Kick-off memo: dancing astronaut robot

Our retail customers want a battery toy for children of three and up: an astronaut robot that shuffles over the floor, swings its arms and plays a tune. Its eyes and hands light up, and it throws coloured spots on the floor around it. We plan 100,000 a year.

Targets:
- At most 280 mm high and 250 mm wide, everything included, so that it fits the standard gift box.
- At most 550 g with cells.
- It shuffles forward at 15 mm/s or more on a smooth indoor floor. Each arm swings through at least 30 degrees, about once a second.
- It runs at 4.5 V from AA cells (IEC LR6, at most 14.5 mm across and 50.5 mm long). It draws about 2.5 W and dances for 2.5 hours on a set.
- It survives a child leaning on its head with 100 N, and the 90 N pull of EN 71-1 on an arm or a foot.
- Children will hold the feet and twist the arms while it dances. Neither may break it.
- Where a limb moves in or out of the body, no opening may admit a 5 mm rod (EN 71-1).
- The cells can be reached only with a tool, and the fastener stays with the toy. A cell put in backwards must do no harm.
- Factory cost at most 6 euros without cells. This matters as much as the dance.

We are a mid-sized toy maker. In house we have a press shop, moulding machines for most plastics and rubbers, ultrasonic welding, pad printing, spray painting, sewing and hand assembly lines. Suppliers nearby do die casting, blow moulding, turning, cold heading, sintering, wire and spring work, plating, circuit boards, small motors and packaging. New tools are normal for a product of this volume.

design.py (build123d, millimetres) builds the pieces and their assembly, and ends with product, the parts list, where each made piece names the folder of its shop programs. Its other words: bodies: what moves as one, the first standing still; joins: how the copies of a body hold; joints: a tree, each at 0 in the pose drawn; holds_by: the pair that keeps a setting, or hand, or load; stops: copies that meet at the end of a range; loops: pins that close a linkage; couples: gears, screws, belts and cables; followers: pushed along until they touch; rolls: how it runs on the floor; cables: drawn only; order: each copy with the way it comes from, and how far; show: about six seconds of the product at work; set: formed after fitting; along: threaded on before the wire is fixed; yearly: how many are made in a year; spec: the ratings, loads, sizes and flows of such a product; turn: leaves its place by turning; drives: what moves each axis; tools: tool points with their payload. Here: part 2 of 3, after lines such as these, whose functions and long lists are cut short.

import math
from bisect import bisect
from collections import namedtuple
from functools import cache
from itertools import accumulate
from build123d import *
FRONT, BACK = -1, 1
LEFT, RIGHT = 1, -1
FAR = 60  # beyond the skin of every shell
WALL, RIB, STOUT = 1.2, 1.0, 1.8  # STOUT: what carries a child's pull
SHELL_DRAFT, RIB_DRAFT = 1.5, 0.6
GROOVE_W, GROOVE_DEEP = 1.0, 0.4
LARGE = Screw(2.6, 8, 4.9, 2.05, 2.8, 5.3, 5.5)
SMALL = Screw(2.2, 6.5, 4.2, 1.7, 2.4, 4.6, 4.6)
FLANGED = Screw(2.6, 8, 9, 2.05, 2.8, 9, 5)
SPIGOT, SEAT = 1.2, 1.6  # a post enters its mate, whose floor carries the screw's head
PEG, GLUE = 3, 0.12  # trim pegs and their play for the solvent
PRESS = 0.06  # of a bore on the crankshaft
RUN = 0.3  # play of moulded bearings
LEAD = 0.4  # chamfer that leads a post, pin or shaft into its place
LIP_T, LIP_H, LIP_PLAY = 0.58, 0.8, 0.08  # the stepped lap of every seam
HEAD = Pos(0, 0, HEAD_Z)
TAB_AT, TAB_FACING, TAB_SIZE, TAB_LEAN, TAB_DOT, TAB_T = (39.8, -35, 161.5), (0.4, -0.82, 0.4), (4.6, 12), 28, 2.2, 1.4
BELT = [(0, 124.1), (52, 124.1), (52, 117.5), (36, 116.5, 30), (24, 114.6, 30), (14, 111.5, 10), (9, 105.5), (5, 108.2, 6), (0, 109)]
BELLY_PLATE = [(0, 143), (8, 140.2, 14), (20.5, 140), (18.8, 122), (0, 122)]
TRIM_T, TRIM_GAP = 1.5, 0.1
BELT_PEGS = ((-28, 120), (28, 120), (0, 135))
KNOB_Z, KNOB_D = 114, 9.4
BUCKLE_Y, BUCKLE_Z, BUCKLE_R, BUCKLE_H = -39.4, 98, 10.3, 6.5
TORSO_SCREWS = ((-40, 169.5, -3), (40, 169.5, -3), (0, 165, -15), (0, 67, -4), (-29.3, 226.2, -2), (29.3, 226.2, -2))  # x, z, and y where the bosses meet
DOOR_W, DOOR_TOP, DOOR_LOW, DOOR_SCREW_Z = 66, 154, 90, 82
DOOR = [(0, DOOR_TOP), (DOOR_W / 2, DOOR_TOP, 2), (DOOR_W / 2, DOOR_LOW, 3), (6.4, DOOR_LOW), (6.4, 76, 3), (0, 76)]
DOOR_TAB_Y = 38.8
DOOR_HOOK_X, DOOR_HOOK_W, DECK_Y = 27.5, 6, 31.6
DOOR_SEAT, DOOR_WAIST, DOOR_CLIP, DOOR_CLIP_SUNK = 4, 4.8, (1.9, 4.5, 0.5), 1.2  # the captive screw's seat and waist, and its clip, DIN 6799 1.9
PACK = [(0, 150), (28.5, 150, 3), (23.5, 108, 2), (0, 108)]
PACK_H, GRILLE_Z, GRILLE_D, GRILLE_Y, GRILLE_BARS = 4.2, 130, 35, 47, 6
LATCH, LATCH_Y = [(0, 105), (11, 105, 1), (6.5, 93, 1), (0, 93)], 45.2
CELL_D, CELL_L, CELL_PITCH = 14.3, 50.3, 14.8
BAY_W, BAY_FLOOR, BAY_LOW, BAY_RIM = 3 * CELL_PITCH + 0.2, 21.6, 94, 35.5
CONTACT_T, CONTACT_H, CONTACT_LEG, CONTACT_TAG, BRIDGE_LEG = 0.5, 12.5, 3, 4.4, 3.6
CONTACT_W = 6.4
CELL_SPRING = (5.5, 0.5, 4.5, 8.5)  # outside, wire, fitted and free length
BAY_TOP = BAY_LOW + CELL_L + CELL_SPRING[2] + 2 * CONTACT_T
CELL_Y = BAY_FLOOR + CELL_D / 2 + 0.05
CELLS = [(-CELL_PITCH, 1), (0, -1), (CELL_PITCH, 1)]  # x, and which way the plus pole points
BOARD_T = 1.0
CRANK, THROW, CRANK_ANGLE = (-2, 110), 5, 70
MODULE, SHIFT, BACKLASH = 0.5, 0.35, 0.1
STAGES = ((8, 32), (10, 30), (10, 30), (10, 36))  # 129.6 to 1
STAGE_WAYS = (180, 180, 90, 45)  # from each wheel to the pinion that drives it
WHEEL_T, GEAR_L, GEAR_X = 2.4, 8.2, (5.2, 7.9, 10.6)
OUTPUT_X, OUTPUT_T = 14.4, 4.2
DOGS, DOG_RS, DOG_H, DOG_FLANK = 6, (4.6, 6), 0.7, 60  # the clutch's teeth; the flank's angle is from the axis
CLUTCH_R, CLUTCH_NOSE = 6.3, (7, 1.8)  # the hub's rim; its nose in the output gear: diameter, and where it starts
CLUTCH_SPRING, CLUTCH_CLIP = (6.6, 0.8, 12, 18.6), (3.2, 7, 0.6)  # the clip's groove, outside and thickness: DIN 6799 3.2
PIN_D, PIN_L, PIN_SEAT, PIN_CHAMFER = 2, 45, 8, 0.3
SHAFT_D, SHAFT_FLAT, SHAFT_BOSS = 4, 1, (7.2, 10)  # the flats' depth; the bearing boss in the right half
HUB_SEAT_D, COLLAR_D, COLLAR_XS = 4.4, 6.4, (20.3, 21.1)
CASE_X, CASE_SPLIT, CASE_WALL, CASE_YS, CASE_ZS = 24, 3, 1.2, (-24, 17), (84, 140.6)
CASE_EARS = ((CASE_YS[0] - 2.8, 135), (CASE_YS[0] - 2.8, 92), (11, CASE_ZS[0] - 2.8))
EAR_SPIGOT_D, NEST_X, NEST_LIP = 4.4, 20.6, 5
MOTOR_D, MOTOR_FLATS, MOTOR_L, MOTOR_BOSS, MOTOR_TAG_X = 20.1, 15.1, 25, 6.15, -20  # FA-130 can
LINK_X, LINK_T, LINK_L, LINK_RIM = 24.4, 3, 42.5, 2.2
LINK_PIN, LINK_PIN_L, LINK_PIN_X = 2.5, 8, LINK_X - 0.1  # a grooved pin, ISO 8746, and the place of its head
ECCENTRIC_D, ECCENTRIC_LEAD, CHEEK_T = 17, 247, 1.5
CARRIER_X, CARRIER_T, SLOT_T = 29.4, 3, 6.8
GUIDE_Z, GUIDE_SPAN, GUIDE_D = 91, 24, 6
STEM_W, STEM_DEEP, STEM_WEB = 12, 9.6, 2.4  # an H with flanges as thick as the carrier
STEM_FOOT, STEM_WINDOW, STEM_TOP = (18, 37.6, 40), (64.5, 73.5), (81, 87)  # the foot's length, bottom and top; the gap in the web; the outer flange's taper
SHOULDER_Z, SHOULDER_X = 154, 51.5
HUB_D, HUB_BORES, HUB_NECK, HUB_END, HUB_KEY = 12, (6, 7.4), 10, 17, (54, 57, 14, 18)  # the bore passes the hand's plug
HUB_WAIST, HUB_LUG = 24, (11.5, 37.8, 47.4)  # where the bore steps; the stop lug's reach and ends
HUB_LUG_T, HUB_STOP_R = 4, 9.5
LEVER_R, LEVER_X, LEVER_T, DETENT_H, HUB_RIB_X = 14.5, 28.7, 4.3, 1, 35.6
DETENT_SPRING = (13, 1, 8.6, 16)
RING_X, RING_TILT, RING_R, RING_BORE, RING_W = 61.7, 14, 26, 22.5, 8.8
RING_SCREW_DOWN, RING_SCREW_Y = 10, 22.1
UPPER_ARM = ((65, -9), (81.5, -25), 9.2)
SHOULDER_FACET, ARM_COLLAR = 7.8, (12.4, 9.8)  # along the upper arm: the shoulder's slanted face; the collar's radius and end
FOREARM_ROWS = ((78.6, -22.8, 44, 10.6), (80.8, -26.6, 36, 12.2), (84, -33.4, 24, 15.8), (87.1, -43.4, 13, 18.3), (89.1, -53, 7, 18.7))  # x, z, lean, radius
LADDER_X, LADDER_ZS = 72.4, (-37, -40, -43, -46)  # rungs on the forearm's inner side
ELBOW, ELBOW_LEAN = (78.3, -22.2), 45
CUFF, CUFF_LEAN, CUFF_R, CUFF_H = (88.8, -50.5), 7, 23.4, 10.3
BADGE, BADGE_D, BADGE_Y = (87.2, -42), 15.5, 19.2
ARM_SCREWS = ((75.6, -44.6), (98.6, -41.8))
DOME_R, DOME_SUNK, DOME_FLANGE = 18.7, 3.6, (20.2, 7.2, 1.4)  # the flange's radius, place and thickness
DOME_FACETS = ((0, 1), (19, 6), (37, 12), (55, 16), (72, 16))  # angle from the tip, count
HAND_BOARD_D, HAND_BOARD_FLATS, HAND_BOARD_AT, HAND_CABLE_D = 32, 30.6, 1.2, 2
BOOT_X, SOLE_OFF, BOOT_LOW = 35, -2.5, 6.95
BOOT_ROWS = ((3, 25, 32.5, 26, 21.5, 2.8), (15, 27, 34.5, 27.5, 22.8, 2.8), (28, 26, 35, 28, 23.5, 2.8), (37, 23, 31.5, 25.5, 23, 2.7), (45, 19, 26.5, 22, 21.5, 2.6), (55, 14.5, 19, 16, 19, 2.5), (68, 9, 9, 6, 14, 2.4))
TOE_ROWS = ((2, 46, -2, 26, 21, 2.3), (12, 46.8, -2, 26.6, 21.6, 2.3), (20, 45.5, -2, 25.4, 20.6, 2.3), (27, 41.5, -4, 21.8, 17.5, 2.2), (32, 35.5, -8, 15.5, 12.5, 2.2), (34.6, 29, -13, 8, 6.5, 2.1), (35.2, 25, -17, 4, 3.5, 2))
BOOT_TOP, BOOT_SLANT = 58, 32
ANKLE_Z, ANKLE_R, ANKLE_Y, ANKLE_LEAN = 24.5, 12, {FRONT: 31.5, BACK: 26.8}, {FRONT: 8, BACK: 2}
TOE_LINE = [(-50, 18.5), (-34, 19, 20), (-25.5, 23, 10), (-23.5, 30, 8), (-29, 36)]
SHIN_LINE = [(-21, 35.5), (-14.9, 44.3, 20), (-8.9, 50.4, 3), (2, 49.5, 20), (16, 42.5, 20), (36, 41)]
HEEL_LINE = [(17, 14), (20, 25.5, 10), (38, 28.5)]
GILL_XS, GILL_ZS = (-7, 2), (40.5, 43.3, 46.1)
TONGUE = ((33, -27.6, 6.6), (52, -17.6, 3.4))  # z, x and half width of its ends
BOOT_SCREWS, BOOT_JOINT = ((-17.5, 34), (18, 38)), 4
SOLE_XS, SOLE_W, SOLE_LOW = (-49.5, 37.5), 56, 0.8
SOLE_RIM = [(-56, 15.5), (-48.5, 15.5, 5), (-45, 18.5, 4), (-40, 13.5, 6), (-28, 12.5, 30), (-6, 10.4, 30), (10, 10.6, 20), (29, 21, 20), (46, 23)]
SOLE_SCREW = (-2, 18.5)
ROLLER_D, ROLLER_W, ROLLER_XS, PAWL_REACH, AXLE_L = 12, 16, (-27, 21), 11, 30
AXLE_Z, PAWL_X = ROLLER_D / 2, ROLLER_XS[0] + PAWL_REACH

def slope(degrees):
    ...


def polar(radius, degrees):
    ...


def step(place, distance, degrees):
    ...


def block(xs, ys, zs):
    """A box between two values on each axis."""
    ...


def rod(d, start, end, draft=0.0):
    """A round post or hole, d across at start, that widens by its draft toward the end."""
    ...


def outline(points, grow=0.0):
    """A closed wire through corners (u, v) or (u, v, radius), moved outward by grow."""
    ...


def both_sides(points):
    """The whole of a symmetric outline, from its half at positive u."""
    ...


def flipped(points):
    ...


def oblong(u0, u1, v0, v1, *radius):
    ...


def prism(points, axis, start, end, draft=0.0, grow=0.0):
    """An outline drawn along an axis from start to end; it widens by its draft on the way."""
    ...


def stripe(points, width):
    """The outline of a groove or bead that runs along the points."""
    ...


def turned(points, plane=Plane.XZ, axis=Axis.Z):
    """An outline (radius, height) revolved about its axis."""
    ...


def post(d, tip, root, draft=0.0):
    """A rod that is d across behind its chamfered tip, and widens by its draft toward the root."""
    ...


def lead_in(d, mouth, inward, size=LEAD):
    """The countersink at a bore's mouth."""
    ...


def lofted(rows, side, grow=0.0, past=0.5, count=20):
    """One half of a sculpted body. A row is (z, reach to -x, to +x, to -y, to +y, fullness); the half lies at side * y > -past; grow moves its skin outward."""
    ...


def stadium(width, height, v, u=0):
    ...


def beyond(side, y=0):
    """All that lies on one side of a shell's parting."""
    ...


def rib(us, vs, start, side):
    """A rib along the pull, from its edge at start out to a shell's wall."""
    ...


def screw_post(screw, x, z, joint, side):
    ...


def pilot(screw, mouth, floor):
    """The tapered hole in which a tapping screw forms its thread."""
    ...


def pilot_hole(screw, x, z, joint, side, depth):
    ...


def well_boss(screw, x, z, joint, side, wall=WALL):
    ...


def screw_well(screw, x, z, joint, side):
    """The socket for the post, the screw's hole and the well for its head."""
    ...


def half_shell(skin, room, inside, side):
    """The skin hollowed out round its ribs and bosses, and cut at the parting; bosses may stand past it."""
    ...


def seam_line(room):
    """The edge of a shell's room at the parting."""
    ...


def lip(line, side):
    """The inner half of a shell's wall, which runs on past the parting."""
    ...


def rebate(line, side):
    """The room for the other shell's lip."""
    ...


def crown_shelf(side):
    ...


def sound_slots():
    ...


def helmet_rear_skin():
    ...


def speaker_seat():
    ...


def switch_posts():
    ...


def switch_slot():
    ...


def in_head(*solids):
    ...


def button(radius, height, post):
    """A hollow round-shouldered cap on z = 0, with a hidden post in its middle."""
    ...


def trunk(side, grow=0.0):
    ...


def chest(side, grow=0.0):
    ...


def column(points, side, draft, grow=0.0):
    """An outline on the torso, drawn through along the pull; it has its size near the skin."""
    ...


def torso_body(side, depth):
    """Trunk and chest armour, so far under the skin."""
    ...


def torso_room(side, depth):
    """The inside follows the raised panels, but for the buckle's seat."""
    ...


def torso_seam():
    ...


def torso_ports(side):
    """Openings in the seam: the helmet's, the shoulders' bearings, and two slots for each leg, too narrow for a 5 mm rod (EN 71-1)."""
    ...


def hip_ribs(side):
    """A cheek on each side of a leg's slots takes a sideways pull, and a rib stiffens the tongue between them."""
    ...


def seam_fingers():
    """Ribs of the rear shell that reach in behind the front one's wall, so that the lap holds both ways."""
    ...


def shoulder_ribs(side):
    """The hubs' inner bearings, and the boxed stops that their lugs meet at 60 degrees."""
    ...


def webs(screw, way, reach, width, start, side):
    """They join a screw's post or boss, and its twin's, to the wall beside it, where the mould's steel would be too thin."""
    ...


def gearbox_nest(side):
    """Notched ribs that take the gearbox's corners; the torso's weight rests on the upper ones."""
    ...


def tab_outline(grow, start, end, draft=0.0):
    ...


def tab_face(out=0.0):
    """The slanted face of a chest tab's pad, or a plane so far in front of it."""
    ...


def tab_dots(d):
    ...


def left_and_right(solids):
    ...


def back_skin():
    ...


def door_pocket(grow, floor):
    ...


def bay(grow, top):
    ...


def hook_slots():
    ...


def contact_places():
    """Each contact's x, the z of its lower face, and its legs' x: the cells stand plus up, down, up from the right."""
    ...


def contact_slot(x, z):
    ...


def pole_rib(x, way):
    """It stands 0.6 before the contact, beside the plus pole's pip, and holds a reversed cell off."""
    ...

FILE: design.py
@cache
def make_torso_rear():
    bosses = [well_boss(LARGE, x, z, joint, BACK) for x, z, joint in TORSO_SCREWS]
    insert_boss = rod(7.4, (0, DECK_Y - 5.4, DOOR_SCREW_Z), (0, DECK_Y, DOOR_SCREW_Z), 1)
    fingers, tips = seam_fingers()
    inside = [*bosses, *webs(TORSO_SCREWS[1], 129, 4.9, 5.4, 0, BACK), *shoulder_ribs(BACK), *hip_ribs(BACK), *gearbox_nest(BACK), *fingers, door_pocket(WALL, DECK_Y - WALL), *in_head(crown_shelf(BACK), speaker_seat())]
    with BuildPart() as shell:
        add(half_shell(back_skin() + HEAD * helmet_rear_skin(), torso_room(BACK, WALL), inside, BACK))
        add(rebate(torso_seam(), BACK), mode=Mode.SUBTRACT)
        add([*tips, *in_head(*switch_posts())])
        add(door_pocket(0, DECK_Y), mode=Mode.SUBTRACT)
        add([bay(WALL, DECK_Y), insert_boss])
        add([block((-BAY_W / 2, BAY_W / 2), (DECK_Y, BAY_RIM), (end, end + way * WALL)) for end, way in ((BAY_LOW, -1), (BAY_TOP, 1))])  # the end walls back the contacts
        add(bay(0, FAR), mode=Mode.SUBTRACT)
        add([prism([(hand * CELL_PITCH / 2 + u, v) for u, v in ((-1.3, BAY_FLOOR), (1.3, BAY_FLOOR), (0.5, BAY_FLOOR + 2.8), (-0.5, BAY_FLOOR + 2.8))], "z", BAY_LOW + 8, BAY_TOP - 8) for hand in (LEFT, RIGHT)])
        add([pole_rib(x, way) for x, way in CELLS])
        add([contact_slot(x + leg, z) for x, z, legs in contact_places() for leg in legs], mode=Mode.SUBTRACT)
        add([*torso_ports(BACK), *hook_slots(), *in_head(*sound_slots(), switch_slot())], mode=Mode.SUBTRACT)
        add([cut for x, z, joint in TORSO_SCREWS for cut in screw_well(LARGE, x, z, joint, BACK)], mode=Mode.SUBTRACT)
        add([rod(3.5, (0, DECK_Y - 4.2, DOOR_SCREW_Z), (0, DECK_Y, DOOR_SCREW_Z)), rod(2.9, (0, 20, DOOR_SCREW_Z), (0, DECK_Y, DOOR_SCREW_Z))], mode=Mode.SUBTRACT)  # for an M2.5 x 4 heat-set insert
    return shell.part


def tab_recess(depth):
    """The door's tab lies sunk below the latch."""
    return prism(oblong(-12, 12, 70, DOOR_LOW), "y", DOOR_TAB_Y - depth, FAR, 3, depth)


@cache
def door_room(depth):
    pack = trunk(BACK, PACK_H - 0.5 - depth) & column(both_sides(PACK), BACK, -1, -depth)
    return torso_body(BACK, depth).fuse(pack, prism(both_sides(LATCH), "y", DECK_Y, LATCH_Y - depth, -1, -depth)) - tab_recess(depth)


@cache
def make_battery_door():
    grille = lambda d, y0, y1, draft=0: rod(d, (0, y0, GRILLE_Z), (0, y1, GRILLE_Z), draft)
    with BuildPart() as skin:
        add(back_skin() & prism(both_sides(DOOR), "y", DECK_Y + 0.05, FAR, -RIB_DRAFT, -0.1))
        add((trunk(BACK, PACK_H) & column(both_sides(PACK), BACK, -1)) - beyond(FRONT, DECK_Y))
        add(column(both_sides(PACK), BACK, 1, -2.6) - trunk(BACK, PACK_H - 0.5) - beyond(FRONT, DECK_Y), mode=Mode.SUBTRACT)
        add(prism(both_sides(LATCH), "y", DECK_Y + 1, LATCH_Y, -1))
        add(grille(GRILLE_D, GRILLE_Y, DECK_Y, 3))
        add(grille(GRILLE_D - 5, GRILLE_Y - 1.8, FAR, 3), mode=Mode.SUBTRACT)
        pitch = (GRILLE_D - 5) / (GRILLE_BARS + 0.5)
        levels = [GRILLE_Z + (k - (GRILLE_BARS - 1) / 2) * pitch for k in range(GRILLE_BARS)]
        add([prism([(GRILLE_Y - 2, z - 1.5), (GRILLE_Y - 0.4, z - 0.8), (GRILLE_Y - 0.4, z + 0.8), (GRILLE_Y - 2, z + 1.5)], "x", -20, 20) & grille(GRILLE_D - 3, 40, 50) for z in levels])
        rivet = rod(4, (20, 44.6, 120), (20, 40, 120), 3) - rod(2, (20, 43.9, 120), (20, 46, 120), 3)
        add(left_and_right([rivet, prism(stripe([(16.5, 138.5), (23, 144.5)], 2.6), "y", 40, 45, -3)]))  # rivets and struts
        add(prism(oblong(-3, 3, LATCH[0][1] - 1, GRILLE_Z - GRILLE_D / 2 + 1), "y", 40, LATCH_Y + 0.6, -3))  # the bridge from grille to latch
        add(tab_recess(0), mode=Mode.SUBTRACT)
    screw = lambda d, y0, y1, draft=0: rod(d, (0, y0, DOOR_SCREW_Z), (0, y1, DOOR_SCREW_Z), draft)
    toe = [(DECK_Y + 0.3, DOOR_TOP - 1.5), (DECK_Y + 2.3, DOOR_TOP - 1.5), (DECK_Y + 2.3, DOOR_TOP + 2), (DECK_Y + 1, DOOR_TOP + 2), (DECK_Y + 0.3, DOOR_TOP)]
    toes = left_and_right([prism(toe, "x", DOOR_HOOK_X - DOOR_HOOK_W / 2 + 0.2, DOOR_HOOK_X + DOOR_HOOK_W / 2 - 0.2)])
    hooks = left_and_right([rib((DOOR_HOOK_X - DOOR_HOOK_W / 2, DOOR_HOOK_X + DOOR_HOOK_W / 2), (DOOR_TOP - 2, DOOR_TOP + 1), DECK_Y, BACK)])
    keepers = [rib((-19, 19), (z, z + RIB), CELL_Y + CELL_D / 2 + 0.3, BACK) for z in (BAY_LOW + 9, BAY_TOP - 9)]  # they keep the cells down
    with BuildPart() as door:
        add(skin.part)
        add(door_room(WALL).cut(screw(8, DECK_Y, FAR, RIB_DRAFT), *hooks, *keepers), mode=Mode.SUBTRACT)
        add(toes)
        add([screw(2.7, 20, FAR), screw(5.4, DECK_Y + DOOR_SEAT, FAR, RIB_DRAFT), screw(DOOR_CLIP[1] + 0.5, DECK_Y + DOOR_CLIP_SUNK, 20)], mode=Mode.SUBTRACT)
        add(block((29.4, 30.4), (30, FAR), (137, 147)), mode=Mode.SUBTRACT)  # vent slit of the bay
    return door.part


@cache
def make_belt():
    band = trunk(FRONT, TRIM_T) & column(both_sides(BELT), FRONT, -1)
    plate = chest(FRONT, TRIM_T) & column(both_sides(BELLY_PLATE), FRONT, -1)
    with BuildPart() as belt:
        add([band, plate])
        add(rod(KNOB_D, (0, -42, KNOB_Z), (0, -30, KNOB_Z), 3))
        add(rod(KNOB_D - 2.6, (0, -41, KNOB_Z), (0, -50, KNOB_Z), 3), mode=Mode.SUBTRACT)
        add(turned([(0, -42.6), (2.3, -42.6, 1.4), (2.4, -40), (0, -40)], Plane.XY, Axis.Y).moved(Pos(0, 0, KNOB_Z)))
        add(beyond(BACK, -1.5), mode=Mode.SUBTRACT)
        add(trunk(FRONT, TRIM_GAP), mode=Mode.SUBTRACT)
        add(chest(FRONT, TRIM_GAP), mode=Mode.SUBTRACT)
        for (x, z), under in zip(BELT_PEGS, (trunk, trunk, chest)):
            add((rod(PEG - GLUE, (x, -20, z), (x, -50, z)) & under(FRONT, 0.8)) - under(FRONT, -WALL - 1))
    return belt.part


@cache
def make_buckle():
    with BuildPart() as buckle:
        add(button(BUCKLE_R, BUCKLE_H, PEG + 0.6))
        add(rod(PEG - GLUE, (0, 0, -3), (0, 0, 0)))  # its peg
        chamfer(buckle.edges().group_by(Axis.Z)[0], 0.3)
    return buckle.part


@cache
def make_chest_tab_left():
    with BuildPart() as tab:
        add(tab_outline(0, -20, -50))
        split(bisect_by=tab_face(TAB_T), keep=Keep.BOTTOM)
        split(bisect_by=tab_face(), keep=Keep.TOP)
        add(tab_dots(TAB_DOT), mode=Mode.SUBTRACT)
    return tab.part


def mirrored(piece, plane):
    with BuildPart() as other:
        add(piece)
        mirror(about=plane, mode=Mode.REPLACE)
    return other.part


@cache
def make_chest_tab_right():
    return mirrored(make_chest_tab_left(), Plane.YZ)


def contact_outline(legs, leg_length, staked):
    """A plate for one cell or two; y runs up from the bay's floor. Its legs are pushed through the floor, and a lug is staked out of each edge behind it."""
    half, w, under = legs[-1] + CONTACT_W / 2, CONTACT_LEG / 2, -WALL - 0.05
    lug = [(w, under), (w + 0.5, under), (w, under - 0.7), (w - 0.5, under - 1.05), (w, under - 1.4)] if staked else []
    edge = [(w, 0), *lug, (w, -leg_length, 0.6)]
    foot = [(x + u, *rest) for x in legs for u, *rest in flipped(edge) + edge[::-1]]
    return [(-half, 0, 0.6), *foot, (half, 0, 0.6), (half, CONTACT_H, 1.5), (-half, CONTACT_H, 1.5)]


def contact(legs, leg_length, staked=True):
    with BuildPart() as plate:
        with BuildSketch():
            add(Face(outline(contact_outline(legs, leg_length, staked))))
        extrude(amount=CONTACT_T)
    return plate.part


@cache
def make_end_contact():
    return contact(contact_places()[0][2], CONTACT_TAG)


@cache
def make_bridge_contact():
    return contact(contact_places()[2][2], BRIDGE_LEG)


def coil(outside, wire, fitted, free):
    with BuildPart() as spring:
        with BuildSketch():
            Circle(outside / 2)
            Circle(outside / 2 - wire, mode=Mode.SUBTRACT)
        extrude(amount=fitted)
    return spring.part


def make_cell_spring():
    return coil(*CELL_SPRING)


# ---------------------------------------------------------------- gearbox
AXES = [CRANK]  # motor, gears 1 to 3 and crankshaft
for (pinion, wheel), way in zip(STAGES[::-1], STAGE_WAYS[::-1]):
    AXES.insert(0, step(AXES[0], MODULE * (pinion + wheel) / 2 + 0.1, way))
MOTOR = AXES[0]
RATIO = math.prod(wheel / pinion for pinion, wheel in STAGES)
PHASES = [0]  # of each wheel's first tooth, so that it stands in its mate's gap
for (pinion, wheel), way in zip(STAGES, STAGE_WAYS):
    PHASES.append(way + 180 / wheel - (PHASES[-1] - way - 180) * pinion / wheel)


def teeth(count):
    """Involute teeth of 20 degrees, the first on x; pinions are shifted out and wheels in."""
    shift = SHIFT if count < 17 else -SHIFT
    pitch = MODULE * count / 2
    base, root, tip = pitch * math.cos(math.radians(20)), pitch - MODULE * (1.2 - shift), pitch + MODULE * (shift + (0.93 if count < 17 else 1.08))
    involute = lambda r: math.degrees(math.tan(a := math.acos(min(base / r, 1))) - a)
    half = lambda r: math.degrees((MODULE * (math.pi / 2 + 2 * shift * slope(20)) - BACKLASH / 4) / (2 * pitch)) + involute(pitch) - involute(r)
    foot, edges = max(base, root), []
    for k in range(count):
        at = lambda r, way, turn=0: polar(r, 360 * (k + turn) / count + way * half(r))
        for way in (-1, 1):
            edges.append(Edge.make_three_point_arc(at(foot, way), at((foot + tip) / 2, way), at(tip, way)))
            if foot > root:
                edges.append(Edge.make_line(at(root, way), at(foot, way)))
        edges += [Edge.make_line(at(tip, -1), at(tip, 1)), Edge.make_line(at(root, 1), at(root, -1, 1))]
    return Face(Wire(edges))


@cache
def make_motor_pinion():
    with BuildPart() as pinion:
        extrude(teeth(STAGES[0][0]), amount=3.6, dir=(0, 0, 1))
        Cylinder((PIN_D - 0.05) / 2, 10, mode=Mode.SUBTRACT)  # pressed on the motor's shaft
    return pinion.part


def compound_gear(wheel, pinion):
    with BuildPart() as gear:
        extrude(teeth(wheel), amount=WHEEL_T, dir=(0, 0, 1))
        extrude(teeth(pinion), amount=GEAR_L, dir=(0, 0, 1))
        Cylinder((PIN_D + 0.12) / 2, 3 * GEAR_L, mode=Mode.SUBTRACT)
    return gear.part


@cache
def make_first_gear():
    return compound_gear(STAGES[0][1], STAGES[1][0])


@cache
def make_middle_gear():
    return compound_gear(STAGES[1][1], STAGES[2][0])


def clutch_dogs(z, play=0.0):
    """A ring of shallow V teeth on z. They ride over each other at 0.12 to 0.18 N m, greased or dry, with the drag of the gear's teeth and bore."""
    top = 0.25 + play
    foot = top + DOG_H * slope(DOG_FLANK)
    tooth = prism([(-foot, z), (foot, z), (top, z + DOG_H + play), (-top, z + DOG_H + play)], "x", DOG_RS[0] - 3 * play, DOG_RS[1] + 20 * play)
    return [tooth.rotate(Axis.Z, 360 * k / DOGS) for k in range(DOGS)]


@cache
def make_output_gear():
    nose_d, nose = CLUTCH_NOSE
    with BuildPart() as gear:
        extrude(teeth(STAGES[3][1]), amount=OUTPUT_T, dir=(0, 0, 1))
        add(clutch_dogs(OUTPUT_T))
        add(turned([(4.7, -1), (7, -1), (6.8, 2.2), (4.9, 2.2)]), mode=Mode.SUBTRACT)
        add([rod(SHAFT_D + 0.15, (0, 0, 0), (0, 0, OUTPUT_T)), rod(nose_d + 0.2, (0, 0, nose - 0.2), (0, 0, OUTPUT_T)), lead_in(nose_d + 0.2, (0, 0, OUTPUT_T), (0, 0, -1))], mode=Mode.SUBTRACT)
    return gear.part


@cache
def make_clutch_hub():
    """Pressed on the shaft's knurled seat, up to its collar; drawn in the output gear's frame."""
    (nose_d, nose), end = CLUTCH_NOSE, COLLAR_XS[0] - OUTPUT_X
    with BuildPart() as hub:
        add(turned([(0, nose), (nose_d / 2, nose), (nose_d / 2, OUTPUT_T), (CLUTCH_R, OUTPUT_T), (CLUTCH_R, end), (0, end)]))
        add(clutch_dogs(OUTPUT_T, 0.03), mode=Mode.SUBTRACT)
        Cylinder((HUB_SEAT_D - PRESS) / 2, 30, mode=Mode.SUBTRACT)
        add(lead_in(HUB_SEAT_D - PRESS, (0, 0, end), (0, 0, -1)), mode=Mode.SUBTRACT)
    return hub.part


def make_clutch_spring():
    return coil(*CLUTCH_SPRING)


SHAFT_END = LINK_X + LINK_T + 0.3 + CHEEK_T
CLIP_X = OUTPUT_X - CLUTCH_SPRING[2]
CLIP_GROOVE = (CLIP_X - CLUTCH_CLIP[2] - 0.05, CLIP_X)
HUB_SEAT = (OUTPUT_X + CLUTCH_NOSE[1], COLLAR_XS[0])


def shaft_profile():
    """The crankshaft as headed: radius and place."""
    r, seat, collar, (start, stop) = SHAFT_D / 2, HUB_SEAT_D / 2, COLLAR_D / 2, HUB_SEAT
    return [(0, -SHAFT_END), (r - LEAD, -SHAFT_END), (r, LEAD - SHAFT_END), (r, start), (seat, start + LEAD), (seat, stop), (collar, stop), (collar, COLLAR_XS[1]), (r, COLLAR_XS[1]),
            (r, SHAFT_END - LEAD), (r - LEAD, SHAFT_END), (0, SHAFT_END)]


@cache
def make_crankshaft():
    """A flat at each end clocks a crank and stops it; collar and groove set the clutch's spring."""
    with BuildPart() as shaft:
        add(turned(shaft_profile()))
        add(turned(oblong(CLUTCH_CLIP[0] / 2, SHAFT_D, *CLIP_GROOVE)), mode=Mode.SUBTRACT)
        add([block((SHAFT_D / 2 - SHAFT_FLAT, SHAFT_D), (-SHAFT_D, SHAFT_D), (hand * LINK_X, hand * FAR)) for hand in (LEFT, RIGHT)], mode=Mode.SUBTRACT)
    return shaft.part


def wire_pin(length):
    with BuildPart() as pin:
        Cylinder(PIN_D / 2, length)
        chamfer(pin.edges().filter_by(GeomType.CIRCLE), PIN_CHAMFER)
    return pin.part


@cache
def make_pin():
    """For a gear."""
    return wire_pin(PIN_L)


@cache
def make_axle():
    """For a roller or a pawl."""
    return wire_pin(AXLE_L)


def along_x(d, place, start, end, draft=0.0):
    return rod(d, (start, *place), (end, *place), draft)


def guide_places():
    return [(CRANK[0] + way * GUIDE_SPAN / 2, GUIDE_Z) for way in (1, -1)]


def gearbox_half(hand):
    """A cup with the crankshaft's bearing, the pins' seats and the leg carrier's two guides. The right one holds the shafts upright until the left one is on."""
    inner, shape, room = hand * (CASE_X - CASE_WALL), oblong(*CASE_YS, *CASE_ZS, 4), oblong(*CASE_YS, *CASE_ZS, 2.4)
    bearing = COLLAR_XS[1] + RUN if hand == LEFT else inner + SHAFT_BOSS[1]
    with BuildPart() as half:
        add(prism(shape, "x", CASE_SPLIT, hand * CASE_X, -RIB_DRAFT))
        for ear in CASE_EARS:
            add(along_x(LARGE.post + 1, ear, CASE_SPLIT, CASE_SPLIT + hand * (SPIGOT + SEAT if hand == LEFT else 7), -RIB_DRAFT))
        add(prism(room, "x", CASE_SPLIT, inner, -RIB_DRAFT, -CASE_WALL), mode=Mode.SUBTRACT)
        # Behind each guide a gusset stands between the floor and a deck, which pass a child's pull on the leg to the end walls
        add(prism(oblong(CASE_YS[0] + 0.8, CASE_YS[1] - 0.8, GUIDE_Z + 7, GUIDE_Z + 7 + RIB), "x", inner - hand * 7.5, hand * (CASE_X - 0.7), RIB_DRAFT))
        for place in guide_places():
            add(along_x(GUIDE_D + 2.6, place, hand * (CARRIER_X - 0.1), hand * CASE_X, RIB_DRAFT))
            add(post(GUIDE_D - 0.06, (hand * (CARRIER_X + CARRIER_T + RUN), *place), (hand * (CARRIER_X - 0.1), *place), RIB_DRAFT))
            add(prism(oblong(place[0] - 0.65, place[0] + 0.65, CASE_ZS[0] + 0.8, GUIDE_Z + 7.5), "x", inner - hand * 7.5, hand * (CASE_X - 0.7), RIB_DRAFT))
            add(pilot(FLANGED, (hand * (CARRIER_X + CARRIER_T + RUN), *place), (hand * (CASE_X + 0.2), *place)), mode=Mode.SUBTRACT)
        for place, start in zip(AXES[1:4], GEAR_X):
            mouth = start + GEAR_L + 0.3 if hand == LEFT else inner + PIN_SEAT
            add(along_x(4.6, place, mouth, inner, RIB_DRAFT))
            add(pin_seat(place, mouth, hand), mode=Mode.SUBTRACT)
        add(along_x(SHAFT_BOSS[0], CRANK, bearing, inner, RIB_DRAFT))
        add([along_x(SHAFT_D + 0.15, CRANK, 0, hand * FAR), lead_in(SHAFT_D + 0.15, (bearing, *CRANK), (hand, 0, 0), 0.5)], mode=Mode.SUBTRACT)
    return half.part


def pin_seat(place, mouth, hand):
    """Parallel in the right half, so that the pin stands true; tapered and funnelled in the left."""
    hole = along_x(PIN_D + 0.02, place, hand * (PIN_L / 2 + 0.2), mouth, RIB_DRAFT if hand == LEFT else 0)
    return [hole, lead_in(PIN_D + 0.02, (mouth, *place), (hand, 0, 0), 0.7 if hand == LEFT else LEAD)]


def case_lap(outer, inner, start, end):
    """A band round the gearbox's seam, between two distances from the room's edge."""
    band = lambda grow: prism(oblong(*CASE_YS, *CASE_ZS, 2.4 + grow), "x", start, end, grow=grow - CASE_WALL)
    return band(outer) - band(inner)


@cache
def make_gearbox_left():
    with BuildPart() as half:
        add(gearbox_half(LEFT))
        (y, z), r = MOTOR, MOTOR_BOSS / 2 + 0.05
        for way in (1, -1):  # three ribs bear on the motor's face and hold its boss against the teeth's push
            add(prism(oblong(CASE_YS[0] + 0.8, y + 0.8, z + way * r, z + way * (r + 1.1)), "x", CASE_SPLIT, CASE_X - 1, RIB_DRAFT))
        add(prism(oblong(y - r - 1.1, y - r, z - r - 0.5, z + r + 0.5), "x", CASE_SPLIT, CASE_X - 1, RIB_DRAFT))
        add(case_lap(LIP_T, 0, CASE_SPLIT, CASE_SPLIT - LIP_H))
        for ear in CASE_EARS:
            add([along_x(EAR_SPIGOT_D + 0.12, ear, 0, CASE_SPLIT + SPIGOT), along_x(LARGE.clear, ear, 0, 8), along_x(LARGE.well, ear, CASE_SPLIT + SPIGOT + SEAT, FAR)], mode=Mode.SUBTRACT)
    return half.part


def motor_window():
    return prism(oblong(CASE_YS[0] - 1, MOTOR[0] - 6.2, MOTOR[1] - 4.6, MOTOR[1] + 4.6), "x", MOTOR_TAG_X + 2.5, -CASE_X - 1, 2)


@cache
def make_gearbox_right():
    y, z = MOTOR
    pocket = oblong(y - MOTOR_FLATS / 2, y + MOTOR_FLATS / 2, z - MOTOR_D / 2, z + MOTOR_D / 2, 4.4)
    back = CASE_SPLIT - MOTOR_L
    with BuildPart() as half:
        add(gearbox_half(RIGHT))
        add(prism(oblong(CASE_YS[0] + 1, y + MOTOR_FLATS / 2 + 1.2, z - MOTOR_D / 2 - 1.4, CASE_ZS[1] - 1, 1), "x", CASE_SPLIT - 13, 1 - CASE_X, RIB_DRAFT))  # the motor's cradle
        add(prism(oblong(y + MOTOR_FLATS / 2, y + MOTOR_FLATS / 2 + 1.25, z - 5, z + 5), "x", GEAR_X[0] - 0.3, CASE_SPLIT - 14, RIB_DRAFT))  # the first gear runs against its end
        for (y1, z1), start in zip(AXES[2:4], GEAR_X[1:]):  # and the other two against these ribs
            add([prism(oblong(y1 + 1.7, CASE_YS[1] - 0.8, z1 - 1.6, z1 - 0.2), "x", CASE_SPLIT, 1 - CASE_X, RIB_DRAFT), prism(oblong(y1 + 1.8, y1 + 5.6, z1 - 1.5, z1 - 0.3), "x", start - 0.3, CASE_SPLIT, RIB_DRAFT)])
        add(prism(pocket, "x", back, CASE_SPLIT + 3, RIB_DRAFT, 0.03), mode=Mode.SUBTRACT)
        add([along_x(10.15, MOTOR, back, -FAR), motor_window()], mode=Mode.SUBTRACT)
        add(pin_seat(AXES[1], PIN_SEAT + CASE_WALL - CASE_X, RIGHT), mode=Mode.SUBTRACT)
        add([post(EAR_SPIGOT_D, (CASE_SPLIT + SPIGOT, *ear), (CASE_SPLIT, *ear)) for ear in CASE_EARS])
        add(case_lap(LIP_T + LIP_PLAY, -0.5, CASE_SPLIT, CASE_SPLIT - LIP_H - 0.15), mode=Mode.SUBTRACT)
        add([pilot(LARGE, (CASE_SPLIT + SPIGOT, *ear), (CASE_SPLIT - 5.9, *ear)) for ear in CASE_EARS], mode=Mode.SUBTRACT)
    return half.part


def crank(hand):
    """Eccentric for the arm's link, cheek, and pin for the leg; the pin lies on x and z points outward. The bore's flat faces the left crank's pin and is turned away from the right one's."""
    lead = hand * ECCENTRIC_LEAD
    eccentric, cheek, top = polar(THROW, lead), LINK_T + 0.3, CARRIER_X + SLOT_T + RUN - LINK_X
    with BuildPart() as part:
        with BuildSketch():
            with Locations(eccentric):
                Circle(ECCENTRIC_D / 2)
        extrude(amount=cheek)
        with BuildSketch(Plane.XY.offset(cheek)):
            with Locations(eccentric):
                Circle(ECCENTRIC_D / 2 + 1.2)
            with Locations((THROW, 0)):
                Circle(FLANGED.post / 2 + 1.2)
        extrude(amount=CHEEK_T)
        add(post(FLANGED.post - 0.15, (THROW, 0, top), (THROW, 0, cheek), RIB_DRAFT))
        add(pilot(FLANGED, (THROW, 0, top), (THROW, 0, cheek)), mode=Mode.SUBTRACT)
        with BuildSketch(Plane.XY.offset(0.3)) as bore:
            Circle((SHAFT_D - PRESS) / 2)
            with Locations((hand * (SHAFT_D - SHAFT_FLAT - PRESS / 2), 0)):
                Rectangle(SHAFT_D, SHAFT_D, mode=Mode.SUBTRACT)
        extrude(amount=top, mode=Mode.SUBTRACT)
        extrude(bore.sketch, amount=-0.3, taper=-45, mode=Mode.SUBTRACT)
        pockets = [(8, step(eccentric, 2.8, lead)), *((3.6, step(eccentric, 5.2, lead + way * 116)) for way in (1, -1))]
        add([rod(d, (*at, cheek - 0.2), (*at, 0), 2) for d, at in pockets], mode=Mode.SUBTRACT)
    return part.part


@cache
def make_crank_left():
    return crank(LEFT)


@cache
def make_crank_right():
    return crank(RIGHT)


@cache
def make_arm_link():
    with BuildPart() as link:
        with BuildSketch():
            Circle(ECCENTRIC_D / 2 + LINK_RIM)
            Polygon((0, -4), (LINK_L, -2.4), (LINK_L, 2.4), (0, 4), align=None)
            with Locations((LINK_L, 0)):
                Circle(LINK_PIN / 2 + LINK_RIM)
                Circle((LINK_PIN + RUN) / 2, mode=Mode.SUBTRACT)
            Circle((ECCENTRIC_D + RUN) / 2, mode=Mode.SUBTRACT)
        extrude(amount=LINK_T)
        add([lead_in(d + RUN, (x, 0, z), (0, 0, way)) for d, x in ((ECCENTRIC_D, 0), (LINK_PIN, LINK_L)) for z, way in ((0, 1), (LINK_T, -1))], mode=Mode.SUBTRACT)
    return link.part


def stem_side_core(way):
    """The groove down the stem's front or back, and half of the gap in its web."""
    between_flanges = prism(oblong(STEM_FOOT[2], STEM_TOP[1] + 0.4, CARRIER_T, STEM_DEEP - CARRIER_T), "x", 0, way * FAR, RIB_DRAFT)
    return between_flanges.cut(*(block((-STEM_WEB / 2, STEM_WEB / 2), zs, (0, FAR)) for zs in ((0, STEM_WINDOW[0]), (STEM_WINDOW[1], GUIDE_Z))))


@cache
def make_leg_carrier():
    """Slides on the gearbox's guides, on rails that are gusseted to the stem; the crank pin works in its upright slot. y is up, z outward.

    The stem's two flanges pass through a narrow slot each, and the belly's tongue between them passes through the gap in the web.
    """
    half, slot, (foot, sole, instep) = GUIDE_SPAN / 2 + THROW + GUIDE_D / 2 + 3, THROW + FLANGED.post / 2 + 0.5, STEM_FOOT
    track, rim, stem = stadium(FLANGED.post + RUN, 2 * slot, CRANK[1]), (FLANGED.post + RUN) / 2 + 2.2, STEM_W / 2
    plate = both_sides([(0, CRANK[1] + slot + 2.2), (rim, CRANK[1] + slot + 2.2, 9), (rim, GUIDE_Z + 14, 6), (half, GUIDE_Z + 8, 6), (half, GUIDE_Z - 6.5, 7), (stem, GUIDE_Z - 16, 12), (stem, sole + 1), (0, sole + 1)])
    flange = both_sides([(0, STEM_TOP[1]), (STEM_WEB / 2, STEM_TOP[1]), (stem, STEM_TOP[0]), (stem, sole + 1), (0, sole + 1)])
    with BuildPart() as carrier:
        with BuildSketch():
            add(Face(outline(plate)))
            with Locations((GUIDE_SPAN / 2, GUIDE_Z), (-GUIDE_SPAN / 2, GUIDE_Z)):
                SlotCenterToCenter(2 * THROW + 0.2, GUIDE_D + RUN, mode=Mode.SUBTRACT)
        extrude(amount=CARRIER_T, dir=(0, 0, 1))
        add(prism(flange, "z", CARRIER_T, STEM_DEEP, -RIB_DRAFT))
        add([stem_side_core(way) for way in (1, -1)], mode=Mode.SUBTRACT)
        spine = [(STEM_TOP[1] - 0.5, CARRIER_T), (STEM_TOP[1] - 0.5, STEM_DEEP), (STEM_TOP[1], STEM_DEEP), (GUIDE_Z + 4, SLOT_T - 1.5), (CRANK[1] - slot - 1, SLOT_T - 1.5), (CRANK[1] - slot - 1, CARRIER_T)]
        add(prism(spine, "x", -STEM_WEB, STEM_WEB) & prism(oblong(-STEM_WEB / 2, STEM_WEB / 2, 0, CRANK[1]), "z", CARRIER_T, STEM_DEEP, -RIB_DRAFT))  # the web runs on between the guides
        add(prism(track, "z", CARRIER_T, SLOT_T, -1, 1.6))
        add(prism(track, "z", 0, SLOT_T, RIB_DRAFT), mode=Mode.SUBTRACT)
        add(prism(oblong(-foot / 2, foot / 2, sole, instep), "z", 0, STEM_DEEP, -RIB_DRAFT))
    return carrier.part


# ---------------------------------------------------------------- arm
def arm_plane(x, z, lean):
    """The plane across the arm at x, z; its normal runs toward the hand, leaning outward from straight down."""
    return Plane((x, 0, z), x_dir=(0, 1, 0), z_dir=(polar(1, lean)[1], 0, -polar(1, lean)[0]))


RING_PLANE, CUFF_PLANE = arm_plane(RING_X, 0, 90 - RING_TILT), arm_plane(*CUFF, CUFF_LEAN)
UPPER_LEAN = math.degrees(math.atan2(UPPER_ARM[1][0] - UPPER_ARM[0][0], UPPER_ARM[0][1] - UPPER_ARM[1][1]))
UPPER_PLANE = arm_plane(*UPPER_ARM[0], UPPER_LEAN)
RING_SCREW = (RING_X - RING_SCREW_DOWN * slope(RING_TILT), -RING_SCREW_DOWN)

def shoulder(depth):
    r, h = RING_BORE - depth, RING_W / 2
    if depth:
        profile = [(0, -18), (r - 3.6, -18), (r, -h - 2, 14), (r, h + 0.6, 3), (r - 1.5, 9.9 - depth / 2, 8), (13.5, 13.9 - depth, 14), (4, 14.4 - depth), (0, 14.4 - depth)]
    else:
        profile = [(0, -18), (r - 3.6, -18), (r, -h - 2, 14), (r, h), (r + 0.9, h + 0.25), (r + 0.3, 9.4, 8), (14, 14.1, 14), (4, 14.4), (0, 14.4)]
    facet = step(UPPER_ARM[0], SHOULDER_FACET, UPPER_LEAN - 90)
    flats = [(SHOULDER_X, facet[1] - (facet[0] - SHOULDER_X) * slope(UPPER_LEAN)), step(facet, FAR, UPPER_LEAN), (SHOULDER_X, FAR)]
    return (RING_PLANE * turned(profile)) & prism(flats, "y", 1, -FAR, -RIB_DRAFT, -depth)


def forearm(depth):
    return Solid.make_loft([Wire.make_circle(r - depth, arm_plane(x, z, lean)) for x, z, lean, r in FOREARM_ROWS])


def cuff(depth):
    """The flared cuff; its room has the grooves for the dome's flange and the lamp board."""
    flange, at, thick = DOME_FLANGE
    if not depth:
        return CUFF_PLANE * turned([(0, -0.6), (17.4, -0.6), (CUFF_R + 0.5, 4.4, 0.6), (CUFF_R - 1.2, 6), (CUFF_R - 0.2, 6.9, 0.6), (CUFF_R - 0.6, CUFF_H - 0.4, 1.2), (19, CUFF_H), (0, CUFF_H)])
    board, seat = HAND_BOARD_D / 2, HAND_BOARD_AT
    room = turned([(0, -3), (board - 1.2, -3), (board - 1.2, seat - 0.25), (board + 0.15, seat - 0.05), (board + 0.15, seat + BOARD_T + 0.05), (board - 1.2, seat + BOARD_T + 0.25), (board - 1.2, seat + 2.4),
                   (flange + 0.4, seat + 2.6), (flange + 0.4, at - 1.6), (DOME_R, at - 1.45), (DOME_R, at - 0.25), (flange + 0.15, at - 0.05), (flange + 0.15, at + thick + 0.05), (DOME_R - 0.1, at + thick + 0.25), (DOME_R - 0.1, CUFF_H + 2), (0, CUFF_H + 2)])
    flats = [block((way * (HAND_BOARD_FLATS / 2 + 0.1), way * 20), (-8, 8), (seat - 0.5, seat + BOARD_T + 0.5)) for way in (1, -1)]
    return CUFF_PLANE * room.cut(*flats)


def upper_arm(depth):
    """A tube with a collar where it leaves the shoulder."""
    ((x0, z0), (x1, z1), radius), (collar, end) = UPPER_ARM, ARM_COLLAR
    r, length = radius - depth, math.hypot(x1 - x0, z1 - z0) + depth
    return UPPER_PLANE * turned([(0, 0), (collar - depth + 0.3, 0), (collar - depth, end - depth - 0.4, 1.4 - depth / 2), (r, end - depth + 0.2), (r, length), (0, length)])


def badge(profile):
    return turned(profile, Plane.XY, Axis.Y).moved(Pos(BADGE[0], 0, BADGE[1]))


def forearm_seams(width):
    return [arm_plane(x, z, lean) * turned([(r - 4, 0.2 - width / 2), (r + 4, -0.2 - width / 2), (r + 4, 0.2 + width / 2), (r - 4, width / 2 - 0.2)]) for x, z, lean, r in FOREARM_ROWS[2:4]]


@cache
def arm_skin():
    r = BADGE_D / 2
    with BuildPart() as skin:
        add(forearm(0))
        add([seam - forearm(GROOVE_DEEP) for seam in forearm_seams(GROOVE_W)], mode=Mode.SUBTRACT)
        add([forearm(-0.7) & prism(stripe([(LADDER_X, z), step((LADDER_X, z), 8, 200)], 1.5), "y", 1, -14, -RIB_DRAFT) for z in LADDER_ZS])
        add(arm_plane(*ELBOW, ELBOW_LEAN) * turned([(0, -1.6), (12.6, -1.2, 1), (12.6, 1, 1), (11.2, 1.4), (12.5, 1.9, 0.8), (12.4, 3.4, 0.8), (0, 4)]))  # the elbow's double bead
        add([upper_arm(0), cuff(0), shoulder(0)])
        add(badge([(0, -12), (r + 0.8, -12), (r, -BADGE_Y, 0.6), (r - 1.6, -BADGE_Y), (r - 2, -BADGE_Y - 0.6), (r - 3.2, -BADGE_Y - 0.6), (r - 3.6, 0.4 - BADGE_Y), (0, 0.4 - BADGE_Y)]))
        add([Pos(BADGE[0], 0, BADGE[1]) * Rot(0, turn, 0) * block((-2.8, 2.8), (0.9 - BADGE_Y, -30), (-0.5, 0.5)) for turn in (CUFF_LEAN, CUFF_LEAN + 90)], mode=Mode.SUBTRACT)  # a mock screw head
    return skin.part


@cache
def arm_room(depth):
    with BuildPart() as room:
        add(forearm(depth) - CUFF_PLANE * turned([(0, -0.2), (14, -0.2), (22, -5), (22, 20), (0, 20)]))
        add([upper_arm(depth), cuff(depth), shoulder(depth)])
    return room.part


def arm_lap(lap, spare):
    """The seam's lip or rebate, down to the cuff; it skips the hub and the two lines round the forearm."""
    below = lambda level: CUFF_PLANE * rod(2 * FAR, (0, 0, level), (0, 0, FAR))
    hub = rod(HUB_KEY[2] + 6 + 2 * spare, (45, 0, 0), (HUB_KEY[0], 0, 0))
    return lap(seam_line(arm_room(WALL) - below(-1)), FRONT).cut(hub, below(-2.5 - spare), *forearm_seams(2.6 + 2 * spare))


def hub_pocket():
    """The slot that keys the hub's flange, and the bore for its neck."""
    x0, x1, tall, _ = HUB_KEY
    return [prism(oblong(x0 - 0.1, x1 + 0.1, -tall / 2 - 0.1, tall / 2 + 0.1), "y", 1, -14, -RIB_DRAFT, 0.1), rod(HUB_D + 0.1, (45, 0, 0), (x0, 0, 0)), rod(HUB_BORES[1], (x0, 0, 0), (x1 + 3, 0, 0))]


def arm_half(bosses):
    """A half of the left arm, drawn as the front one."""
    x0, x1, tall, _ = HUB_KEY
    box = rib((SHOULDER_X + 1, x1 + 1.5), (-tall / 2 - 1.5, tall / 2 + 1.5), 0, FRONT)
    x, z, lean, _ = FOREARM_ROWS[1]
    grip = prism(stripe([step((x, z), way * 3.2, lean) for way in (1, -1)], 1.6), "y", 0, -FAR, RIB_DRAFT)  # with its mate it squeezes the cable by a fifth
    with BuildPart() as half:
        add(half_shell(arm_skin(), arm_room(WALL), [box, grip, *bosses], FRONT))
        add(arm_plane(x, z, lean) * rod(0.8 * HAND_CABLE_D, (0, 0, -2), (0, 0, 2)), mode=Mode.SUBTRACT)
        add([*hub_pocket(), prism(oblong(x0 + 0.3, x1 - 0.3, -tall / 2 + 0.4, tall / 2 - 0.4), "y", -12, -18.6, -RIB_DRAFT)], mode=Mode.SUBTRACT)
    return half.part


@cache
def make_arm_front_left():
    with BuildPart() as half:
        add(arm_half([screw_post(SMALL, x, z, 0, FRONT) for x, z in ARM_SCREWS]))
        add(arm_lap(lip, 0.2))
        add([pilot_hole(SMALL, x, z, 0, FRONT, 9) for x, z in ARM_SCREWS], mode=Mode.SUBTRACT)
    return half.part


@cache
def make_arm_rear_right():
    """Turned half round, the right arm's rear half has the outside of the left arm's front."""
    ring_post = rod(SMALL.post, (RING_SCREW[0], -14.5, RING_SCREW[1]), (RING_SCREW[0], -FAR, RING_SCREW[1]), RIB_DRAFT)
    with BuildPart() as half:
        add(arm_half([ring_post, *(well_boss(SMALL, x, z, 0, FRONT, 1.1) for x, z in ARM_SCREWS)]))
        add(arm_lap(rebate, 0), mode=Mode.SUBTRACT)
        add([cut for x, z in ARM_SCREWS for cut in screw_well(SMALL, x, z, 0, FRONT)], mode=Mode.SUBTRACT)
        add(pilot(SMALL, (RING_SCREW[0], -RING_SCREW_Y, RING_SCREW[1]), (RING_SCREW[0], -10, RING_SCREW[1])), mode=Mode.SUBTRACT)
    return half.part


@cache
def make_arm_rear_left():
    return mirrored(make_arm_rear_right(), Plane.XZ)


@cache
def make_arm_front_right():
    return mirrored(make_arm_front_left(), Plane.XZ)


def ring_screw_hole(end):
    down = -RING_SCREW_DOWN / math.cos(math.radians(RING_TILT))
    return [rod(SMALL.well, (RING_SCREW_Y, down, 0), (end, down, 0)), rod(SMALL.clear, (15, down, 0), (RING_SCREW_Y, down, 0))]


@cache
def make_shoulder_ring():
    """x points to the back, y up."""
    bore, h = RING_BORE + 0.1, RING_W / 2
    with BuildPart() as ring:
        add(turned([(bore, 0), (bore + 0.06, h), (RING_R - 1.2, h, 1), (RING_R + 0.35, 0, 9), (RING_R - 1.2, -h, 1), (bore + 0.06, -h)], Plane.YZ))
        add(ring_screw_hole(30), mode=Mode.SUBTRACT)
    return ring.part


@cache
def make_hand_dome():
    """Its facets split each lamp's light into spots. Drawn in the cuff's frame: z points at the floor."""
    flange, at, thick = DOME_FLANGE
    centre = CUFF_H - DOME_SUNK
    with BuildPart() as dome:
        add(turned([(0, at + thick), (DOME_R - 0.3, at + thick), (DOME_R - 0.45, CUFF_H + 2), (DOME_R - 1, 30), (0, 30)]))
        for ring, (tilt, count) in enumerate(DOME_FACETS):
            for k in range(count):
                way = Vector(*polar(polar(1, tilt)[1], 360 * (k + ring % 2 / 2) / count), polar(1, tilt)[0])
                split(bisect_by=Plane(Vector(0, 0, centre) + way * DOME_R, z_dir=way), keep=Keep.BOTTOM)
        add(rod(2 * flange, (0, 0, at), (0, 0, at + thick)))
        add(Solid.make_sphere(DOME_R - WALL, Plane((0, 0, centre))), mode=Mode.SUBTRACT)
    return dome.part


def detent_teeth(play=0.0):
    """A V ridge across the hub's flange, on the lever's side; z runs along the hub, x along the lever."""
    face_z = LEVER_X + LEVER_T
    ridge = [(-1.3 - play, face_z), (1.3 + play, face_z), (0.4 + play, face_z - DETENT_H - play), (-0.4 - play, face_z - DETENT_H - play)]
    return prism(ridge, "x", -7.4 - 30 * play, 7.4 + 30 * play)


HUB_CLIP = (LEVER_X - DETENT_SPRING[2], 1.0, 8)  # its face, thickness and groove: DIN 6799 8


def hub_bore(end):
    """It widens all the way from the inner end, with a funnel at its step."""
    narrow, wide = (d / 2 for d in HUB_BORES)
    return turned([(0, HUB_END - 1), (narrow, HUB_END - 1), (narrow + 0.08, HUB_WAIST - 1.5), (wide, HUB_WAIST), (wide + (end - HUB_WAIST) * slope(RIB_DRAFT), end), (0, end)])


@cache
def make_shoulder_hub():
    """A hollow spindle for the hand's cable. z is the robot's x, x its y."""
    (x0, x1, tall, wide), (clip, thick, groove_d), flange = HUB_KEY, HUB_CLIP, LEVER_X + LEVER_T
    r, n = HUB_D / 2, HUB_NECK / 2
    with BuildPart() as hub:
        add(turned([(0, HUB_END), (n - 0.5, HUB_END), (n, HUB_END + 0.5), (n, clip - thick - 0.05), (groove_d / 2, clip - thick - 0.05), (groove_d / 2, clip), (n, clip), (n, flange), (8, flange),
                    (8, HUB_RIB_X - 0.45 - LEAD), (8 - LEAD, HUB_RIB_X - 0.45), (r, HUB_RIB_X - 0.35), (r, x0 + 1), (0, x0 + 1)]))
        add([prism(oblong(-tall / 2, tall / 2, x0, x1), "x", 0, way * wide / 2, -RIB_DRAFT) for way in (1, -1)])
        add(detent_teeth())
        reach, start, end = HUB_LUG
        lug = [(-HUB_LUG_T / 2, start + LEAD), (LEAD - HUB_LUG_T / 2, start), (HUB_LUG_T / 2 - LEAD, start), (HUB_LUG_T / 2, start + LEAD), (HUB_LUG_T / 2, end), (-HUB_LUG_T / 2, end)]
        add(prism(lug, "y", 0, -reach))  # stop lug; with the collar it takes the end thrust
        add(hub_bore(x1), mode=Mode.SUBTRACT)
    return hub.part


@cache
def make_arm_lever():
    """Loose on the hub, and held to it by the detent; drawn in the hub's frame."""
    with BuildPart() as lever:
        with BuildSketch(Plane.XY.offset(LEVER_X)):
            Circle(8)
        extrude(amount=LEVER_T, taper=RIB_DRAFT)
        with BuildSketch(Plane.XY.offset(LEVER_X)):
            with Locations((LEVER_R / 2 + 2, 0)):
                SlotCenterToCenter(LEVER_R - 4, 7)
        extrude(amount=2.6)
        at, mouth, floor = lambda z: (LEVER_R, 0, z), LINK_X + LINK_T + 0.4, LINK_PIN_X + LINK_PIN_L
        add([rod(LINK_PIN + 4, at(LEVER_X), at(end), -RIB_DRAFT) for end in (mouth, floor + RIB)])
        add([rod(LINK_PIN - 0.05, at(mouth), at(floor)), lead_in(LINK_PIN - 0.05, at(mouth), (0, 0, 1))], mode=Mode.SUBTRACT)  # the link's pin stops on its floor
        add([rod(HUB_NECK + RUN, (0, 0, 0), (0, 0, FAR)), detent_teeth(0.03)], mode=Mode.SUBTRACT)
    return lever.part


def make_detent_spring():
    return coil(*DETENT_SPRING)


# ---------------------------------------------------------------- leg
def shaft_of_boot(side, grow=0.0):
    return lofted(BOOT_ROWS, side, grow, 0.6 + 0.03 * grow, 16)


def toe(side, grow=0.0):
    return lofted(TOE_ROWS, side, grow, 0.9 + 0.03 * grow, 14)


def ankle(side, depth):
    r, out = ANKLE_R - depth, ANKLE_Y[side] - depth
    disc = turned([(0, side * 18), (r + 2.8, side * 18), (r, side * out, 1.6), (r - 2.6, side * out), (r - 3, side * (out + 0.5)), (0, side * (out + 0.5))] if not depth else [(0, side * 17), (r + 3, side * 17), (r, side * out), (0, side * out)], Plane.XY, Axis.Y)
    return disc.rotate(Axis((0, side * out, 0), (1, 0, 0)), side * ANKLE_LEAN[side]).moved(Pos(0, 0, ANKLE_Z))


def over_boot(depth):
    """All above the boot's top, which slants down toward the other leg."""
    level = lambda y: BOOT_TOP - y * slope(BOOT_SLANT) - depth / math.cos(math.radians(BOOT_SLANT))
    return prism([(-20, level(-20)), (30, level(30)), (30, 90), (-20, 90)], "x", -FAR, FAR)


def under_boot(side):
    return prism([(-side, BOOT_LOW - 0.01), (side * 40, BOOT_LOW + 0.36), (side * 40, -5), (-side, -5)], "x", -FAR, FAR)


@cache
def boot_room(side, depth):
    with BuildPart() as room:
        add([shaft_of_boot(side, -depth), toe(side, -depth), ankle(side, depth)])
        add(over_boot(depth) if side == BACK else prism([(-30, BOOT_TOP - depth / 2 - 1), (2, BOOT_TOP - depth / 2), (2, 90), (-30, 90)], "x", -FAR, FAR), mode=Mode.SUBTRACT)
    return room.part


STEM_Y = (BOOT_X - CARRIER_X - STEM_DEEP, BOOT_X - CARRIER_X)


def stem_window(side):
    return prism(oblong(CRANK[0] - STEM_W / 2 - 0.1, CRANK[0] + STEM_W / 2 + 0.1, STEM_FOOT[2], 70), "y", STEM_Y[side > 0] + side * 0.1, -3 * side, RIB_DRAFT)


def sole_screw(side):
    return SOLE_SCREW[0], SOLE_OFF + side * SOLE_SCREW[1]


def boot_lap(lap, side, spare):
    """The seam's lip or rebate, between the sole and the top; it skips the lines that cross it."""
    lines = [prism(stripe(line, 2.6 + 2 * spare), "y", -3, 3) for line in (TOE_LINE, SHIN_LINE[-2:], HEEL_LINE)]
    ends = [block((-FAR, FAR), (-3, 3), zs) for zs in ((-5, BOOT_LOW + 1 + spare), (BOOT_TOP - 4 - spare, 90))]
    return lap(seam_line(boot_room(FRONT, WALL)), side).cut(*lines, *ends)


def boot_half(side, bosses):
    (z0, x0, _), (z1, x1, _) = TONGUE
    tongue_at = lambda z, x, w: Plane.XY.offset(z) * outline([(x - 0.2, -side), (x + 0.5, side * w), (x + 7, side * (w + 0.4)), (x + 7, -side)])
    seam = lambda line, start: prism(stripe(line, GROOVE_W - 0.2), "y", side * start, side * 32, RIB_DRAFT)
    with BuildPart() as skin:
        add(shaft_of_boot(side))
        lines = [seam(SHIN_LINE if side == FRONT else SHIN_LINE[3:], -2), seam(HEEL_LINE, -2)]
        add([line - shaft_of_boot(side, -GROOVE_DEEP) for line in lines], mode=Mode.SUBTRACT)
        if side == FRONT:
            add([shaft_of_boot(side, 0.7) & prism(stadium(GILL_XS[1] - GILL_XS[0], 1.6, z, sum(GILL_XS) / 2), "y", -14, -30, -RIB_DRAFT) for z in GILL_ZS])
        add(toe(side) - (seam(TOE_LINE, -2) - toe(side, -GROOVE_DEEP)))
        add([ankle(side, 0), Solid.make_loft([tongue_at(*end) for end in TONGUE], ruled=True)])
        laces = [(x0 + (x1 - x0) * k / 5, z0 + (z1 - z0) * k / 5) for k in range(1, 5)]
        add([rod(1.5, (x, -2 * side, z), (x + 0.3, side * 7, z)) for x, z in laces], mode=Mode.SUBTRACT)
        add(over_boot(0), mode=Mode.SUBTRACT)
    # Two webbed shelves hold the stem's foot, three ribs keep the axles down, and a lug takes the sole's screw
    foot, low, high = STEM_FOOT
    shelves = [rib((CRANK[0] - foot / 2 + 0.5, CRANK[0] + foot / 2 - 0.5), zs, 0, side) for zs in ((low - 0.1 - WALL, low - 0.1), (high + 0.1, high + 0.1 + STOUT))]
    shelves += [rib((x - RIB / 2, x + RIB / 2), (low - 4, high + 8), STEM_Y[side > 0] + side * 0.2, side) for x in (CRANK[0] - 7.2, CRANK[0] + 7.2)]
    keepers = [rib((x - 0.6, x + 0.6), (0, BOOT_LOW + tall), SOLE_OFF + side * (AXLE_L / 2 - 3), side) for x, tall in ((ROLLER_XS[0], 10), (PAWL_X, 3), (ROLLER_XS[1], 10))]
    x, y = sole_screw(side)
    lug = rib((x - 2.4, x + 2.4), (0, BOOT_LOW + 5.2), y - side * 2.4, side)
    with BuildPart() as half:
        add(half_shell(skin.part, boot_room(side, WALL), [*shelves, *keepers, lug, *bosses], side))
        add(under_boot(side), mode=Mode.SUBTRACT)
        add([stem_window(side), rod(SMALL.pilot, (x, y, 0), (x, y, BOOT_LOW + 6.5))], mode=Mode.SUBTRACT)
    return half.part


@cache
def make_boot_outer_left():
    with BuildPart() as half:
        add(boot_half(FRONT, [screw_post(LARGE, x, z, BOOT_JOINT, FRONT) for x, z in BOOT_SCREWS]))
        add(boot_lap(lip, FRONT, 0.2))
        add([pilot_hole(LARGE, x, z, BOOT_JOINT, FRONT, 16) for x, z in BOOT_SCREWS], mode=Mode.SUBTRACT)
    return half.part


@cache
def make_boot_inner_left():
    with BuildPart() as half:
        add(boot_half(BACK, [well_boss(LARGE, x, z, BOOT_JOINT, BACK) for x, z in BOOT_SCREWS]))
        add(boot_lap(rebate, BACK, 0), mode=Mode.SUBTRACT)
        add([cut for x, z in BOOT_SCREWS for cut in screw_well(LARGE, x, z, BOOT_JOINT, BACK)], mode=Mode.SUBTRACT)
    return half.part


@cache
def make_boot_outer_right():
    return mirrored(make_boot_outer_left(), Plane.XZ)


@cache
def make_boot_inner_right():
    return mirrored(make_boot_inner_left(), Plane.XZ)


def sole_plan(depth):
    (tip, heel), half = SOLE_XS, SOLE_W / 2
    corners = [(tip, -half, 26), (heel, -half + 1, 20), (heel, half - 1, 20), (tip, half, 26)]
    return prism([(x, y, r - depth) for x, y, r in corners], "z", SOLE_LOW + depth, 26, 1, -depth)


def over_sole():
    return prism([*SOLE_RIM, (46, 30), (-56, 30)], "y", -FAR, FAR)
